Subject: Fast 3 × 3 × 3 twisting colour puzzle

Hello,

Our range has no speed cube, and the players who outgrow our cheap puzzle buy one elsewhere. Please design a 3 × 3 × 3 twisting colour puzzle for them: six faces in six colours, with any outer layer free to turn either way without end. We plan on 1,000,000 a year.

It must suit adult and older children's hands, so the side should lie between 50 and 65 mm. Fast players tire of heavy cubes: 100 g at most. One finger should flick a layer round, with no more than 2 N at its corner, and the layer should stay where it is left. Players start the next turn before the last one is finished. A turn should still go through when the crossing layer is 35 degrees short of line, or 15 degrees past it, and no block may come out.

Tastes differ, so the owner must be able to make it looser or firmer at home with an ordinary household tool. Keen players make about a million quarter turns in a year, indoors, often with sweaty hands. The colours must not peel, chip or wear off in that time, and nothing may rust. A thumb pressing a corner with its full 70 N, with the cube on a table, must not break it.

It will be sold for ages three and up, to the usual toy safety standards. It mates with nothing but the hand.

It needs to leave the factory at €1.50 or less, assembled and without the box.

We are a mid-sized toy maker with stamping, welding, printing, painting, plastics moulding, blow moulding and assembly in house. Around us are suppliers of castings, magnets, turned parts, rubber, wire goods, fasteners and sheet metal.

Regards,
Product manager, puzzles

---

**What must hold 20 blocks that all change places**

The visible cube has 6 centres, 12 edges and 8 corners. The centres only spin, but edges and corners travel, so they can't be fastened to anything. They must be held in every position and still let three crossing axes turn.

Magnets between the blocks are one answer. The 26 blocks touch at 48 faces, which means 96 magnets. Even at 2 cents each that is €1.92, over the whole €1.50, and small strong magnets are a poor thing to put in a toy for three-year-olds. Rails lose too: a straight rail guides one axis and blocks the others. The surface that looks the same to all three axes is a sphere about the cube's middle.

So I hold the blocks by feet under spherical arches. A hidden core carries six screws, and the screws hold the centres. Each edge has a foot under two centres, and each corner has a foot under three edges and three centres. The feet lie between spheres of 18.2 and 20.5 mm radius, and the arches above them are at 20.6 mm.

For the side I compare the brief's limits. At 65 mm, with the same walls, the mass grows roughly with the surface: 85 × (65/56)² = 115 g, which is too much. At 50 mm the feet's reach shrinks to about 4.1 mm, barely twice the 2 mm by which I want the centres to lift. I settle on 56 mm, with the layer planes 9.4 mm either side of the middle. The feet come within 4.7 mm of a face's axis and the flats above them are at about 9.3 mm, so the reach is about 4.6 mm in plan.

**Turning before the layers are in line**

With rigid axles the blocks can't spread, and a crossing layer that is out of line simply jams. The centres therefore lift on springs. The blocks' inner corners are rounded, 3.2 mm on edges and 3.5 mm on corners, and act as cams: they push the blocks apart, and the springs then draw them into line. The feet's noses steer too, but their radii are only 1.5 mm (edges) and 2.5 mm (corners), so that their straight flanks keep the blocks from twisting meanwhile.

A springy arm moulded into each centre would save a piece, but the owner couldn't set it. I use a coil spring round a screw. With 0.6 mm wire, 4 mm mean diameter and six working coils, the rate is 80,000 × 0.6⁴ / (8 × 4³ × 6) = 3.4 N/mm. It is 9.5 mm free and 8.5 mm fitted, so the preload is 3.4 N; at 2 mm lift it is 3 × 3.4 = 10 N. It is then 6.5 mm long, while eight coils, with the closed ends, are solid at 4.8 mm. The lift ends when the floor round the spring well meets the screw's collar.

One turn of the M3 × 0.5 screw changes the preload by 0.5 × 3.4 = 1.7 N. The owner lifts the centre's cap with a fingernail or a small blade and uses a small cross-head screwdriver. The screw forms its own thread in the PA6 core, and that friction keeps the setting. About 6.5 mm of full thread grips, more than two diameters. The centre runs on the plain shank above the thread, and a steel washer keeps the spring's end from scraping the plastic as the centre turns.

An edge's foot is only about 8.6 mm wide, which is little to stop the edge from rolling out of its track. I trap an acetal anchor in each edge, whose wings span 16.4 mm and reach under the feet of the two neighbouring corners.

**Colour that can't come off**

Stickers peel and paint chips on faces that rub a million times. The colour must go right through the plastic. Moulding each block in several shots would mean 12 colour pairs for the edges and 8 triples for the corners, 20 sets to run and balance. Instead I build each block from shells of one colour, split on the diagonals where the colours meet: two equal halves to an edge, three equal thirds to a corner. Then two shapes, each run in six colours, cover all 20 blocks. A centre is a plain body with a coloured cap.

The shells are ABS with 1.05 mm walls. A solid 56 mm cube would weigh about 180 g, so they have to be hollow.

**Twenty-four million of each shell**

At these numbers the shells decide the price, so their moulds get no slides. The edge half is drawn square to its seam. Its peg and slot stand on one side, its socket and tab on the other, so a half mates with a copy of itself and one shape is enough. The 2 mm peg sits in a 2.1 mm socket. The sides lean in by 1 degree, and the gate is on a flat under the foot's tip, out of sight.

The corner third is drawn along the line midway between its two seams, with tabs and slots in the same direction. Two tabs snap into the next third. A key moulded on each third rests on the next one's neck, so that a thumb's push doesn't hang on the tabs.

Welding 20 million blocks a year would need a fixture and a cycle for each; snaps need only a press. Each tab has a round pip about 0.25 mm high on both faces, low enough to strip from the mould.

Caps and centre bodies are moulded in ABS, also without slides, and the anchors in acetal, lying flat. The core does need slides, for four of its six pilot holes, but there is only one core to a cube.

The springs are coiled to my sizes, zinc plated and baked. I buy the washers (ISO 7092, M3) and the plated M3 × 20 collar screws. That makes 91 pieces of nine shapes.

**Closing a ball of loose blocks**

The shells are sorted by colour and snapped into blocks, with an anchor laid in each edge; only the four top edges are left open for now. The yellow centre body stands in a nest. The bottom edges slide onto it and the bottom corners swing in between them. The core follows, with the yellow washer, spring and screw, then the middle edges and the top corners. The four top edges are closed in place: one half, the anchor, then the white half. A factory can also spring them in whole at the end, with the centres on and their screws slack. The other five centres go on with their washers, springs and screws. The six screws are set alike, the tracks get a film of silicone oil, and the caps are pressed on. The cube is built solved, since most random arrangements can't be solved.

**Check against the brief**

- Side of 50 to 65 mm: met, 56 mm.
- 100 g at most: met, about 85 g.
- Layers turn without end: met; nothing stops a face's rotation.
- 2 N at the corner, and the layer stays put: to be tested. If five springs' 17 N all rubbed at the track's radius with friction of 0.1, the finger would need 17 × 0.1 × 20.5 / 39.6 = 0.9 N.
- Turns begun 35 degrees short or 15 past: missed with little oil; to be tested when oiled. I estimate 40 and 15 when oiled, so there is no margin in reverse. With little oil I expect 30 and 10, which misses. Further out the cube locks, and a forced turn can throw a block. That is the price of feet that hold firmly, and the leaflet says to keep it oiled. Oil alone won't do, though: roundings and a lift for the centres have still to be worked out, and tried on sample cubes, that let 35 and 15 through with little oil too and let no block come out. More lift alone won't serve, since it eats into the hold of feet that reach only 4.6 mm. The model doesn't have these changes yet.
- Firmness set at home: met, with a small screwdriver. Whether a fingernail lifts the cap, or a small blade is needed, is to be tested.
- A million quarter turns: to be tested for wear. The colour goes right through, so it can't peel or chip.
- No rust: screws, washers and springs are zinc plated; to be tested with sweat.
- 70 N on a corner: to be tested. The push runs down through the edge and corner below to the table; the key and the 1.05 mm walls are the places to watch.
- Toy standards: to be tested. Outer edges have 1 mm radii. The cap comes off by design and is small enough to swallow, so the pack carries the warning for under-threes.
- €1.50: not costed. Shell moulds without slides, self-mating halves, snaps and no magnets serve it.

One more risk is mine. The colours meet on seams that a finger crosses all day, and I want steps of 0.1 mm or less there. They must be gauged on the first shots.

design.py (build123d, millimetres) builds the pieces and their assembly, and ends with product, the parts list, where each made piece names the folder of its shop programs. Its other words: bodies: what moves as one, the first standing still; joins: how the copies of a body hold; joints: a tree, each at 0 in the pose drawn; stops: copies that meet at the end of a range; followers: pushed along until they touch; springs: their two ends; order: each copy with the way it comes from, and how far; show: about six seconds of the product at work; yearly: how many are made in a year; spec: the ratings, loads, sizes and flows of such a product.

FILE: design.py
"""Stickerless 3 x 3 x 3 speed cube. Each moulding is drawn about the cube's middle, with its coloured face on +Z."""
from math import atan, degrees, radians, sqrt, tan

from build123d import *


# Blocks
SIDE = 56
HALF = SIDE / 2
CUT = 9.4                   # layer planes, each side of the middle
FILM = 0.1                  # play on sliding faces and tracks, which the springs take up, and round pegs and shanks
GAP = 0.4                   # between feet and anchors, where no spring takes it up
INNER = CUT + FILM / 2      # sliding faces of the outer layers
MIDDLE = CUT - FILM / 2     # sliding faces of the middle layers
BREAK = 1                   # radius round every face
CORNER_R = 3.5              # a corner's rounding toward the centre
EDGE_R = 3.2                # an edge's two roundings toward the centre
SWEEP_FROM = 20             # an edge's sides curve in from here ...
SWEEP = 1.2                 # ... by so much
WALL = 1.05
INSIDE_R = 0.5
DRAFT = 1                   # also on the edges' sides and the caps' rims

# Feet and tracks: spheres about the cube's middle
TRACK_R = 20.5              # top of the feet
UNDER_R = 18.2              # underside of the feet
FOOT = 4.7                  # how near a foot comes to a face's axis
NECK = 23                   # a corner is solid up to here, along its diagonal
FOOT_BREAK = 1              # lead-in round a foot
EDGE_TIP, CORNER_TIP = 16.2, 16.3      # flats under the feet's tips, along the diagonal; they take the gates
EDGE_NOSE_R, CORNER_NOSE_R = 1.5, 2.5   # the feet's cams, which steer a crossing layer into line
GROOVES, GROOVE_R, GROOVE_DEEP = (17, 23), 2, 0.15  # oil grooves under a centre, in degrees from its axis

# Anchors: their wings reach under the corners' feet, and keep an edge from rolling out
ANCHOR_T, ANCHOR_FROM = 2.4, 14     # thickness, and inner side along the diagonal
WINGS, WING_R = 16.4, 0.8   # from tip to tip
SHANK, ANCHOR_HEAD, HEAD_LONG = 4, 6.2, 2
FLOOR = UNDER_R + 1.5       # the edge's floor, on which the anchor's head bears
HEAD_END = FLOOR + HEAD_LONG

# Joints between the shells
TIGHT = 0.04                # interference of tabs and spigots
LEAD = 0.3                  # their chamfer
PIP_R, PIP = 1.2, 0.25      # the round barbs that hold them, as high as a mould strips
PEG_AT = (25, 4.2)          # an edge's locating peg: along the seam, and off its middle
PEG_D, PEG_LONG, BOSS_D, SOCKET_DEEP = 2, 2.5, 4, 6
SLOT, RIB = 1.2, 1.1
KEY, KEY_SIDE = 1.8, 0.9    # a corner third's key rests on the next one's neck, and keeps a thumb's force off the tabs
# Tabs: place along the diagonal, near side, width, reach past the diagonal, height of the pips
EDGE_TAB = (33.5, 2.5, 3.5, 3.2, -1.7)
CORNER_TABS = ((28, 1.5, 3.9, 0.2, 1.3), (39, 1.5, 3.7, 0.2, 1.2))

# Centres
CAP_D = 21.3                # across the cap's round corners
CAP_R = 2.5                 # blend from corner to flat
CAP_HIGH = 2.5
RIM = HALF - CAP_HIGH
CUP_WALL = 1.3
SPIGOT, SPIGOT_WALL = 3, 1
NOTCH_WIDE, NOTCH_DEEP = 3, 0.8  # for a fingernail or a small blade
STEM_D, WELL_D, BORE_D, NOSE_D = 8.4, 6.4, 3.2, 5.6
SEAT = 14.5                 # floor of the spring well
LIFT = 2                    # a centre's travel against its spring
TAKE_UP = 0.7               # stem to core, so that the spring presses the flange on the feet

# Core and tension set
ARM_ROOT, ARM, ARM_D, HUB_D = 3.5, 11.8, 6.4, 10
PILOT_D, PILOT_FLOOR = 2.5, 1.6
WASHER_D, WASHER_T = 6, 0.5     # ISO 7092 M3
SPRING_D, WIRE, COILS, FREE, FITTED = 4.6, 0.6, 6, 9.5, 8.5  # 3.4 N as drawn, 10 N at full lift
SCREW_D, PITCH, SCREW_LONG, THREAD = 3, 0.5, 20, 9  # M3 x 20
TIP_D, TIP = 2.3, 1         # plain pilot tip
COLLAR_D, COLLAR, HEAD_D, HEAD = 7.5, 0.7, 5.6, 2.4  # DIN 967 head
RECESS, RECESS_WIDE, RECESS_DEEP = 3, 0.7, 1.6  # cross recess H1
SPRING_SEAT = SEAT + WASHER_T
UNDER_HEAD = SPRING_SEAT + FITTED

MIDDLE_TURN, TOP_TURN = -45, 2

# Seam frames: x runs out along the block's diagonal, z is the way that a shell is pressed on and leaves its mould.
EDGE_TILT = (0, 45, 0)
CORNER_TILT = (0, degrees(atan(1 / sqrt(2))), -45)
EDGE_SEAM = Plane(Rot(*EDGE_TILT).inverse())
CORNER_SEAM = Plane(Rot(*CORNER_TILT).inverse())
MITRES = Plane((0, 0, 0), z_dir=(-1, 0, 1)), Plane((0, 0, 0), z_dir=(0, -1, 1))
UP = (Align.CENTER, Align.CENTER, Align.MIN)


def turned(seam, angle):
    """The seam frame of a neighbouring shell."""
    return Plane(seam.location * Rot(angle, 0, 0))


def across(seam, along):
    """A plane square to a block's diagonal."""
    return Plane(seam.x_dir * along, z_dir=seam.x_dir)


def ball(radius):
    """A sphere about the cube's middle, its seam turned away from the shells."""
    return Rot(90, 0, 0) * Rot(0, 0, 225) * Solid.make_sphere(radius)


def block(outline, inset=0):
    """A face's outline carried down to the middle; with an inset, the room inside it."""
    with BuildPart() as body:
        with BuildSketch():
            add(outline)
            if inset:
                offset(amount=-inset, kind=Kind.INTERSECTION)
        extrude(amount=HALF - inset)
        outer = body.edges().filter_by(Axis.Z).filter_by(lambda e: max(e.center().X, e.center().Y) > HALF - inset - GAP)
        fillet(body.edges().group_by(Axis.Z)[-1] + outer, INSIDE_R if inset else BREAK)
    return body.part


def edge_face():
    """The sides lean in by the draft, then sweep in toward the centre."""
    with BuildSketch() as face:
        with BuildLine():
            side = Line((HALF, MIDDLE), (SWEEP_FROM, MIDDLE - (HALF - SWEEP_FROM) * tan(radians(DRAFT))))
            TangentArc(side @ 1, (INNER, MIDDLE - SWEEP), tangent=side % 1)
            mirror(about=Plane.XZ)
            Line((INNER, MIDDLE - SWEEP), (INNER, SWEEP - MIDDLE))
            Line((HALF, MIDDLE), (HALF, -MIDDLE))
        make_face()
        fillet(face.vertices().group_by(Axis.X)[0], EDGE_R)
    return face.sketch


def foot(plan, seams):
    """A plan carried up to the track, with a lead-in round its top."""
    with BuildPart() as body:
        extrude(plan, amount=HALF)
        add(ball(TRACK_R), mode=Mode.INTERSECT)
        for seam in seams:
            split(bisect_by=seam)
        top = body.faces().filter_by(GeomType.SPHERE)[0]
        fillet([e for e in top.edges() if all(seam.to_local_coords(e @ 0.5).Z > FILM for seam in seams)], FOOT_BREAK)
    return body.part


def blade(seam, along, thick):
    """A slot's taper, square to the diagonal. In the next shell's frame it drafts the tab too."""
    with BuildPart() as wedge:
        with BuildSketch(Plane.XZ):
            Trapezoid(thick + HALF * tan(radians(DRAFT)), HALF, 90 - DRAFT)
        extrude(amount=HALF, both=True)
    return seam.location * Pos(along) * wedge.part


def pip(place):
    """A round barb on a face that looks along x; subtracted, the dimple that it snaps into."""
    return place * Pos(PIP - PIP_R) * Rot(0, 90, 0) * Solid.make_sphere(PIP_R, angle1=30)


def tab_pips(seam, along, side, wide, _, height):
    """One on each face of a tab, so that together they outlast the scatter of tab and slot."""
    return [pip(seam.location * Pos(along, PIP_R - side - wide, height) * Rot(0, 0, angle) * Pos(SLOT / 2)) for angle in (0, 180)]


def tab(seam, turn, sizes, within):
    """Hangs from the roof, and reaches across the seam into the next shell's slot."""
    along, side, wide, past, _ = sizes
    with BuildPart() as body:
        with BuildSketch(seam.offset(-past)), Locations((along, -side)):
            Rectangle(3 * SLOT, wide, align=(Align.CENTER, Align.MAX))
        extrude(amount=HALF / 2, taper=-DRAFT)
        add(blade(turned(seam, turn), along, SLOT + TIGHT), mode=Mode.INTERSECT)
        chamfer(body.faces().sort_by(Axis((0, 0, 0), seam.z_dir))[0].edges(), LEAD)
        add(tab_pips(seam, *sizes))
        add(within, mode=Mode.INTERSECT)
    return body.part


def cheeks(seam, turn, sizes):
    """The slot that takes the other neighbour's tab."""
    with BuildPart() as body:
        with BuildSketch(seam.offset(LEAD)), Locations((sizes[0], sizes[1] - 2 * LEAD)):
            Rectangle(SLOT + 2 * RIB, HALF, align=(Align.CENTER, Align.MIN))
        extrude(amount=HALF / 2, taper=-DRAFT / 2)
        add([blade(seam, sizes[0], SLOT), *tab_pips(turned(seam, -turn), *sizes)], mode=Mode.SUBTRACT)
    return body.part


def edge_plan():
    """An edge's foot passes between those of two corners. It is widest where the mould's halves meet."""
    wide, lean = FOOT - GAP, tan(radians(DRAFT))
    with BuildSketch() as plan:
        with BuildLine():
            Polyline((FOOT, 0), (FOOT, wide - (INNER - FOOT) * lean), (INNER, wide), (HALF, wide - (HALF - INNER) * lean), (HALF, 0))
            mirror(about=Plane.XZ)
        make_face()
        fillet(plan.vertices().group_by(Axis.X)[0].filter_by(lambda v: abs(v.Y) > GAP), EDGE_NOSE_R)
    return plan.sketch


def edge_body():
    """Block and foot, before the track is cut and it is hollowed."""
    with BuildPart() as body:
        add([block(edge_face()), foot(edge_plan(), [EDGE_SEAM])])
    return body.part


def make_edge_half():
    """Peg and slot stand on one side, socket and tab on the other, so that the half mates with itself."""
    socket = (PEG_AT[0], -PEG_AT[1])
    with BuildPart() as room:
        with BuildSketch(EDGE_SEAM), Locations((FLOOR, 0)):     # pocket for the anchor's head
            Rectangle(HALF, ANCHOR_HEAD + GAP, align=(Align.MIN, Align.CENTER))
        with BuildSketch(EDGE_SEAM), Locations((TRACK_R + FILM + WALL, 0)):
            Rectangle(HALF, HALF, align=(Align.MIN, Align.CENTER))
        extrude(amount=HALF / 2, taper=DRAFT)
        add(block(edge_face(), WALL), mode=Mode.INTERSECT)
        with BuildSketch(EDGE_SEAM):
            for place, d, side in ((PEG_AT, PEG_D, Align.MIN), (socket, BOSS_D, Align.MAX)):
                with Locations(place):
                    Circle(d / 2)
                    Rectangle(RIB, CUT, align=(Align.CENTER, side))     # web to the side
        extrude(amount=HALF / 2, taper=-DRAFT / 2, mode=Mode.SUBTRACT)
        add(cheeks(EDGE_SEAM, 180, EDGE_TAB), mode=Mode.SUBTRACT)
    with BuildPart() as track:
        add(ball(TRACK_R + FILM) & block(edge_face()))
        extrude(edge_plan(), amount=HALF, mode=Mode.SUBTRACT)
    with BuildPart() as half:
        add(edge_body())
        split(bisect_by=EDGE_SEAM)
        add([track.part, ball(UNDER_R), room.part], mode=Mode.SUBTRACT)
        split(bisect_by=across(EDGE_SEAM, EDGE_TIP))
        with BuildSketch(EDGE_SEAM), Locations((FLOOR, 0)):     # notch for the anchor's shank
            Rectangle(2 * HEAD_LONG, SHANK + FILM)
        extrude(amount=(ANCHOR_T + FILM) / 2, mode=Mode.SUBTRACT)
        with BuildSketch(EDGE_SEAM), Locations(socket):
            Circle((PEG_D + FILM) / 2)
        extrude(amount=SOCKET_DEEP, mode=Mode.SUBTRACT)
        with BuildSketch(EDGE_SEAM), Locations(PEG_AT):
            Circle(PEG_D / 2)
        extrude(amount=-PEG_LONG)
        chamfer(half.edges().group_by(Axis((0, 0, 0), EDGE_SEAM.z_dir))[0], LEAD)
        add(tab(EDGE_SEAM, 180, EDGE_TAB, block(edge_face(), WALL / 2)))
    return half.part


def make_anchor():
    """Flat, in the edge's seam frame; trapped between the halves by its head."""
    with BuildPart() as anchor:
        with BuildSketch() as wings:
            Circle(UNDER_R - GAP)
            with Locations((ANCHOR_FROM, 0)):
                Rectangle(HALF, WINGS, align=(Align.MIN, Align.CENTER), mode=Mode.INTERSECT)
            fillet(wings.vertices().filter_by(lambda v: abs(v.Y) > GAP), WING_R)
        extrude(amount=ANCHOR_T / 2, both=True)
        chamfer(anchor.edges().filter_by(Plane.XY), 2 * LEAD)
        with BuildSketch():
            with Locations((UNDER_R, 0)):
                Rectangle(2 * HEAD_LONG, SHANK)
            with Locations((HEAD_END, 0)):
                Rectangle(HEAD_LONG - FILM, ANCHOR_HEAD, align=(Align.MAX, Align.CENTER))
        extrude(amount=ANCHOR_T / 2, both=True)
    return anchor.part


def corner_face(start=INNER, radius=CORNER_R):
    with BuildSketch() as face:
        with Locations((start, start)):
            Rectangle(HALF - start, HALF - start, align=Align.MIN)
        fillet(face.vertices().sort_by_distance((0, 0, 0))[0], radius)
    return face.sketch


def corner_body():
    """Block and foot, before it is hollowed."""
    with BuildPart() as body:
        add(block(corner_face()))
        for mitre in MITRES:
            split(bisect_by=mitre)
        add(foot(corner_face(FOOT, CORNER_NOSE_R), MITRES))
    return body.part


def make_corner_third():
    with BuildPart() as room:
        add(block(corner_face(), WALL))
        split(bisect_by=across(CORNER_SEAM, NECK))
        add([cheeks(CORNER_SEAM, 120, sizes) for sizes in CORNER_TABS], mode=Mode.SUBTRACT)
    with BuildPart() as key:
        with BuildSketch(CORNER_SEAM.offset(-LEAD)), Locations((NECK, -KEY_SIDE)):
            Rectangle(KEY, KEY, align=(Align.MIN, Align.MAX))
        extrude(amount=CUT, taper=-DRAFT)
        chamfer(key.faces().sort_by(Axis((0, 0, 0), CORNER_SEAM.z_dir))[0].edges(), LEAD)
        split(bisect_by=across(CORNER_SEAM, NECK))
        add(block(corner_face(), WALL / 2), mode=Mode.INTERSECT)
    with BuildPart() as third:
        add(corner_body())
        add([ball(UNDER_R), room.part], mode=Mode.SUBTRACT)
        split(bisect_by=across(CORNER_SEAM, CORNER_TIP))
        add(key.part)
        add([tab(CORNER_SEAM, 120, sizes, block(corner_face(), WALL / 2)) for sizes in CORNER_TABS])
    return third.part


def octagon(inset=0):
    """A centre's outline: four flats that drive the edges, and four arcs."""
    with BuildSketch() as outline:
        Circle(CAP_D / 2 - inset)
        Rectangle(2 * (MIDDLE - inset), 2 * (MIDDLE - inset), mode=Mode.INTERSECT)
        fillet(outline.vertices(), max(CAP_R - inset, 2 * INSIDE_R))
    return outline.sketch


def cap_pips():
    """One on each flat of the spigot; in the cup, their dimples."""
    return [pip(Rot(0, 0, 90 * n) * Pos(MIDDLE - CUP_WALL, 0, RIM - SPIGOT / 2)) for n in range(4)]


def centre_blank():
    """The centre's outside: cup, spherical flange and stem."""
    with BuildPart() as flange:
        with BuildSketch(Plane.XZ):
            Circle(TRACK_R + FILM)
            with Locations([Rot(0, 0, -angle) * Pos(0, TRACK_R + FILM + GROOVE_DEEP - GROOVE_R) for angle in GROOVES]):
                Circle(GROOVE_R)
            Rectangle(HALF, HALF, align=Align.MIN, mode=Mode.INTERSECT)
        revolve()
    with BuildPart() as blank:
        with BuildSketch(Plane.XY.offset(RIM)):
            add(octagon())
        extrude(amount=SEAT - RIM, taper=DRAFT / 2)
        add(flange.part, mode=Mode.SUBTRACT)
        with BuildSketch(Plane.XY.offset(TRACK_R)):
            Circle(STEM_D / 2)
        extrude(amount=SEAT - WALL - TRACK_R, taper=DRAFT / 2)
        with Locations((0, 0, ARM + TAKE_UP)):
            Cylinder(NOSE_D / 2, SEAT - ARM, align=UP)
        with Locations((0, 0, TRACK_R)):
            Cylinder(WELL_D / 2, WALL, align=UP)
    return blank.part


def make_centre_body():
    with BuildPart() as cup:
        with BuildSketch(Plane.XY.offset(RIM - SPIGOT)) as seat:
            add(octagon(CUP_WALL))
        extrude(amount=SPIGOT)
        extrude(seat.sketch, amount=SEAT - RIM, taper=DRAFT)
        add(ball(TRACK_R + FILM + CUP_WALL), mode=Mode.SUBTRACT)
        with Locations((0, 0, UNDER_HEAD - LIFT)):      # this floor meets the screw's collar at full lift
            Cylinder(COLLAR_D / 2 + WALL, LIFT, align=UP)
    with BuildPart() as body:
        add(centre_blank())
        add([cup.part, *cap_pips()], mode=Mode.SUBTRACT)
        with BuildSketch(Plane.XY.offset(SEAT)):
            Circle(WELL_D / 2)
        extrude(amount=FITTED, taper=-DRAFT / 2, mode=Mode.SUBTRACT)
        fillet(body.edges().filter_by_position(Axis.Z, SEAT, SEAT + FILM).filter_by(GeomType.CIRCLE), (WELL_D - WASHER_D) / 2)
        Cylinder(BORE_D / 2, HALF, align=UP, mode=Mode.SUBTRACT)
        with Locations(Pos(0, 0, RIM - NOTCH_DEEP) * Rot(0, 0, 45)):
            Box(SIDE, NOTCH_WIDE, NOTCH_DEEP, align=UP, mode=Mode.SUBTRACT)
    return body.part


def cap_top():
    with BuildPart() as top:
        with BuildSketch(Plane.XY.offset(RIM)):
            add(octagon())
        extrude(amount=CAP_HIGH, taper=DRAFT)
        fillet(top.edges().group_by(Axis.Z)[-1], BREAK)
    return top.part


def make_cap():
    with BuildPart() as cap:
        add(cap_top())
        with BuildSketch(Plane.XY.offset(RIM)):
            add(octagon(CUP_WALL - TIGHT / 2))
        extrude(amount=-SPIGOT)
        chamfer(cap.edges().group_by(Axis.Z)[0], LEAD)
        add(cap_pips())
        with BuildSketch(Plane.XY.offset(RIM - SPIGOT)):
            add(octagon(CUP_WALL + SPIGOT_WALL))
        extrude(amount=SPIGOT + CAP_HIGH - WALL, taper=DRAFT, mode=Mode.SUBTRACT)
        fillet(cap.faces().filter_by(Plane.XY).sort_by(Axis.Z)[-2].edges(), INSIDE_R)
    return cap.part


def pilot_hole():
    """For a thread-forming M3 screw, with a lead-in of one pitch."""
    with BuildPart() as hole:
        with BuildSketch(Plane.XZ):
            Polygon((0, PILOT_FLOOR), (PILOT_D / 2 - (ARM - PILOT_FLOOR) * tan(radians(DRAFT / 2)), PILOT_FLOOR), (PILOT_D / 2, ARM - PITCH), (BORE_D / 2, ARM), (0, ARM), align=None)
        revolve()
    return hole.part


def make_core():
    with BuildPart() as core:
        Sphere(HUB_D / 2, rotation=(0, 0, 45))
        for out in FACES.values():
            with BuildSketch(Plane(out * ARM, z_dir=out)):
                Circle(ARM_D / 2)
            extrude(amount=ARM_ROOT - ARM, taper=-DRAFT)
        add([Plane((0, 0, 0), z_dir=out) * pilot_hole() for out in FACES.values()], mode=Mode.SUBTRACT)
    return core.part


def make_spring():
    with BuildPart() as spring:
        with BuildSketch():
            Circle(SPRING_D / 2)
            Circle(SPRING_D / 2 - WIRE, mode=Mode.SUBTRACT)
        extrude(amount=FITTED)
    return spring.part


def make_washer():
    with BuildPart() as washer:
        Cylinder(WASHER_D / 2, WASHER_T, align=UP)
        Hole(BORE_D / 2)
    return washer.part


def make_screw():
    with BuildPart() as screw:
        with BuildSketch(Plane.XZ) as profile:
            Polygon((0, -SCREW_LONG), (TIP_D / 2, -SCREW_LONG), (TIP_D / 2, TIP - SCREW_LONG), (SCREW_D / 2, TIP + LEAD - SCREW_LONG), (SCREW_D / 2, 0),
                    (COLLAR_D / 2, 0), (COLLAR_D / 2, COLLAR), (HEAD_D / 2, COLLAR), (HEAD_D / 2, HEAD), (0, HEAD), align=None)
            fillet(profile.vertices().group_by(Axis.Y)[-1].sort_by(Axis.X)[-1], HEAD / 2)
        revolve()
        with BuildSketch(Plane.XY.offset(HEAD)):
            Rectangle(RECESS, RECESS_WIDE)
            Rectangle(RECESS_WIDE, RECESS)
        extrude(amount=-RECESS_DEEP, mode=Mode.SUBTRACT)
    return screw.part


# Where the copies go. A block is known by its cell, -1 to 1 along each axis of the solved cube.
FACES = {"Yellow": Vector(0, 0, -1), "Red": Vector(1, 0, 0), "Green": Vector(0, -1, 0), "Orange": Vector(-1, 0, 0), "Blue": Vector(0, 1, 0), "White": Vector(0, 0, 1)}
COLOURS = {"Yellow": "#f5e32a", "Red": "#ee3445", "Green": "#7fe83a", "Orange": "#fd6420", "Blue": "#5cc3e8", "White": "#f2f1f4"}
LAYER_TURN = {-1: 0, 0: MIDDLE_TURN, 1: TOP_TURN}


def cell_of(vector):
    return tuple(round(v) for v in vector)


def layer(level):
    return Pos(0, 0, HALF) * Rot(0, 0, LAYER_TURN[round(level)])


def shells(colour, kind):
    """Cell and place of the four edge halves or corner thirds of one colour."""
    out = FACES[colour]
    for side in FACES.values():
        if side.dot(out) == 0:
            cell = out + side + (out.cross(side) if kind == "corner third" else Vector())
            yield cell_of(cell), layer(cell.Z) * Plane((0, 0, 0), side, out).location


def places(colour, kind):
    return [place for _, place in shells(colour, kind)]


def axle(colour, height=0):
    """A place on the axis of one face."""
    return layer(FACES[colour].Z) * Plane(FACES[colour] * height, z_dir=FACES[colour]).location


def way(place, direction):
    """A direction of a placed piece, in the product's frame."""
    return tuple(round(v, 6) for v in Axis((0, 0, 0), direction).located(place).direction)


ANCHORS = {cell: place * EDGE_SEAM.location for colour in FACES for cell, place in shells(colour, "edge half")}

if __name__ == "__main__":
    edge, corner, cap, centre = make_edge_half(), make_corner_third(), make_cap(), make_centre_body()
    core, anchor, spring, washer, screw = make_core(), make_anchor(), make_spring(), make_washer(), make_screw()
    assembly = Compound(children=[
        layer(0) * core,  # Core-1
        *[axle(c) * centre for c in FACES],  # Centre body
        *[axle(c, SEAT) * washer for c in FACES],  # Washer
        *[axle(c, SPRING_SEAT) * spring for c in FACES],  # Spring
        *[axle(c, UNDER_HEAD) * screw for c in FACES],  # Screw
        *[p * anchor for p in ANCHORS.values()],  # Anchor
        axle("Yellow") * cap,  # Yellow cap-1
        axle("Red") * cap,  # Red cap-1
        axle("Green") * cap,  # Green cap-1
        axle("Orange") * cap,  # Orange cap-1
        axle("Blue") * cap,  # Blue cap-1
        axle("White") * cap,  # White cap-1
        *[p * edge for p in places("Yellow", "edge half")],  # Yellow edge half
        *[p * edge for p in places("Red", "edge half")],  # Red edge half
        *[p * edge for p in places("Green", "edge half")],  # Green edge half
        *[p * edge for p in places("Orange", "edge half")],  # Orange edge half
        *[p * edge for p in places("Blue", "edge half")],  # Blue edge half
        *[p * edge for p in places("White", "edge half")],  # White edge half
        *[p * corner for p in places("Yellow", "corner third")],  # Yellow corner third
        *[p * corner for p in places("Red", "corner third")],  # Red corner third
        *[p * corner for p in places("Green", "corner third")],  # Green corner third
        *[p * corner for p in places("Orange", "corner third")],  # Orange corner third
        *[p * corner for p in places("Blue", "corner third")],  # Blue corner third
        *[p * corner for p in places("White", "corner third")],  # White corner third
    ])

# The shells of each block, with the way that each is pressed on
BLOCKS = {}
for kind, seam in (("edge half", EDGE_SEAM), ("corner third", CORNER_SEAM)):
    for colour in FACES:
        for n, (cell, place) in enumerate(shells(colour, kind), 1):
            BLOCKS.setdefault(cell, {})[f"{colour} {kind}-{n}"] = way(place, seam.z_dir)
ANCHOR_OF = {cell: [f"Anchor-{n}"] for n, cell in enumerate(ANCHORS, 1)}
NUMBER = {colour: n for n, colour in enumerate(FACES, 1)}
CENTRES = {cell_of(out): colour for colour, out in FACES.items()}

# A crossing layer turns only from here; when oiled, the roundings should also steer in a layer that is up to 40 degrees off, 15 in reverse; with little oil, 30 and 10
IN_LINE = {"yellow": -MIDDLE_TURN, "white": MIDDLE_TURN - TOP_TURN}
ABOVE = Vector(0, 0, 1)
SWING = 22                  # degrees until a foot is free of one track

def name_of(cell):
    """A block is named by its colours."""
    return " ".join(colour.lower() for colour, out in FACES.items() if out.dot(Vector(cell)) > 0) or "core"


def face_of(cell):
    """The face that a block is hinged in."""
    x, y, z = cell
    return Vector((0, y, 0) if y else (x, 0, 0) if x else (0, 0, z))


def hinge(cell):
    out, frame = face_of(cell), layer(cell[2])
    turn = {"name": name_of(cell), "type": "hinge", "moves": name_of(cell), "on": name_of(Vector(cell) - out), "at": (frame * Pos(out * CUT)).position,
            "axis": way(frame, out), "after": {} if out.Z else IN_LINE, "lifted": True}
    if cell in CENTRES:
        n = NUMBER[CENTRES[cell]]
        turn["holds_by"] = [f"Spring-{n}", f"Screw-{n}"]    # most of the spring's friction is on the tracks and sliding faces
    return turn


def lift(colour):
    name = colour.lower()
    return {"name": f"{name} lift", "type": "slide", "moves": f"{name} centre", "on": name, "at": axle(colour, SEAT).position,
            "axis": way(axle(colour), (0, 0, 1)), "range": [0, LIFT], "lifted": True}


# The two flats by which a block is pushed round with its face; the other way round, those on its other side push
def follower(cell):
    out = face_of(cell)
    colour, arm = CENTRES[cell_of(out)], Vector(cell) - out
    behind = arm.cross(out)

    def shell(offset):
        return next(name for name in BLOCKS[cell_of(out + offset)] if name.startswith(colour))

    if len(BLOCKS[cell]) == 3:      # a corner, by the edge behind it
        pair = [shell(arm), shell((arm + behind) / 2)]
    elif out.X:                     # an edge with its two corners, by the edge behind that row
        pair = [shell(arm + behind), shell(behind)]
    else:                           # an edge, by the centre
        pair = [shell(arm), f"Centre body-{NUMBER[colour]}"]
    return {"joint": name_of(cell), "between": pair, "pushed": True}


def cells(level, shell_count):
    return [cell for cell in BLOCKS if cell[2] == level and len(BLOCKS[cell]) == shell_count]


def outward(cell):
    return Vector(way(layer(cell[2]), (*cell[:2], 0)))


def build_block(cell):
    first, *others = [{"put": [name], "from": pull, "travel": 2 * CUT} for name, pull in BLOCKS[cell].items()]
    return {"group": name_of(cell), "steps": [first, *({**others[0], "put": [name]} for name in ANCHOR_OF.get(cell, [])), *others]}


def swing_in(cell, angle, name=None):
    """From above, and then along the track's sphere."""
    return {"put": [name or "@" + name_of(cell)], "from": ABOVE, "travel": SIDE, "turn": {"at": (0, 0, HALF), "axis": outward(cell).cross(ABOVE), "angle": angle}}


def close_top_edges():
    top = {cell: list(BLOCKS[cell].items()) for cell in cells(1, 2)}
    return [*(swing_in(cell, SWING, side) for cell, ((side, _), _) in top.items()),
            *(swing_in(cell, 2 * SWING, *ANCHOR_OF[cell]) for cell in top),
            *({"put": [white], "path": [Vector(pull) * FOOT, ABOVE * HALF]} for _, (white, pull) in top.values())]


def put_on_axle(colour, *names):
    return [{"put": [name], "from": way(axle(colour), (0, 0, 1)), "travel": HALF} for name in names]


def put_centre(colour):
    return put_on_axle(colour, *(f"{piece}-{NUMBER[colour]}" for piece in ("Centre body", "Washer", "Spring", "Screw")))


product = {
    "name": "Speed cube 3x3x3, stickerless puzzle toy",
    "yearly": 1000000,
    "pieces": {
        **{f"{colour} {kind}": {"folder": kind.replace(" ", "_"), "material": "ABS", "finish": f"{shade} plastic"}
           for kind in ("edge half", "corner third", "cap") for colour, shade in COLOURS.items()},
        "Centre body": {"folder": "centre_body", "material": "ABS", "finish": "#ece6dc plastic"},
        "Anchor": {"folder": "anchor", "material": "acetal (POM)", "finish": "#ece6dc plastic"},
        "Core": {"folder": "core", "material": "PA6", "finish": "#ece6dc plastic"},
        "Spring": {"folder": "spring", "material": "spring steel", "finish": "zinc steel"},
        "Washer": {"bought": "washer ISO 7092 M3, 3.2 x 6 x 0.5", "material": "steel", "finish": "zinc steel"},
        "Screw": {"bought": "thread-forming collar screw M3 x 20, partly threaded, cross recess", "material": "steel", "finish": "zinc steel",
                  "threads": [{"male": True, "d": SCREW_D, "pitch": -PITCH, "from": [0, 0, THREAD - SCREW_LONG], "to": [0, 0, TIP - SCREW_LONG]}]},
    },
    "bodies": {
        "core": ["Core-1", *(f"Screw-{n}" for n in NUMBER.values())],
        **{colour.lower(): [f"Spring-{n}"] for colour, n in NUMBER.items()},
        **{f"{colour.lower()} centre": [f"Centre body-{n}", f"Washer-{n}", f"{colour} cap-1"] for colour, n in NUMBER.items()},
        **{name_of(cell): [*names, *ANCHOR_OF.get(cell, [])] for cell, names in BLOCKS.items()},
    },
    "joins": [[a, b, "snap"] for names in BLOCKS.values() for a in names for b in names if a < b]
             + [[f"{colour} cap-1", f"Centre body-{n}", "snap"] for colour, n in NUMBER.items()],
    "joints": [*map(hinge, CENTRES), *map(lift, FACES), *map(hinge, sorted(BLOCKS, key=lambda c: abs(c[1])))],
    "followers": [follower(cell) for cell in BLOCKS],
    "stops": [{"joint": f"{colour.lower()} lift", "at": LIFT, "between": [f"Centre body-{n}", f"Screw-{n}"]} for colour, n in NUMBER.items()],
    "springs": [{"copy": f"Spring-{n}", "from": [f"{colour.lower()} centre", axle(colour, SPRING_SEAT).position], "to": ["core", axle(colour, UNDER_HEAD).position]} for colour, n in NUMBER.items()],
    "order": [
        *(build_block(cell) for cell in BLOCKS if cell not in cells(1, 2)),
        {"put": ["Centre body-1"]},     # the loose blocks stand in a nest until their centres are screwed on
        *({"put": ["@" + name_of(cell)], "from": (2 * outward(cell) + ABOVE).normalized(), "travel": SIDE} for cell in cells(-1, 2)),
        *(swing_in(cell, 2 * SWING) for cell in cells(-1, 3)),
        {"put": ["Core-1"], "from": ABOVE, "travel": HALF}, *put_centre("Yellow")[1:],
        *(swing_in(cell, SWING) for cell in cells(0, 2) + cells(1, 3)), *close_top_edges(),
        *(step for colour in list(FACES)[1:] for step in put_centre(colour)),
        *(step for colour in FACES for step in put_on_axle(colour, f"{colour} cap-1")),
    ],
    "show": [{"move": IN_LINE, "seconds": 1}, {"move": {"red": 360}, "seconds": 1.8}, {"move": {"white": IN_LINE["white"] + 360}, "seconds": 1.8},
             {"move": {"green": 90}, "seconds": 0.7}, {"move": {"blue": 180}, "seconds": 0.9}],
    "spec": {"size": [78.4, 78.4, SIDE], "grams": 85, "use": "held, toy",
             "loads": [{"on": "White corner third-2", "newtons": 70, "way": [0, 0, -1]}]},     # a thumb's full force
}
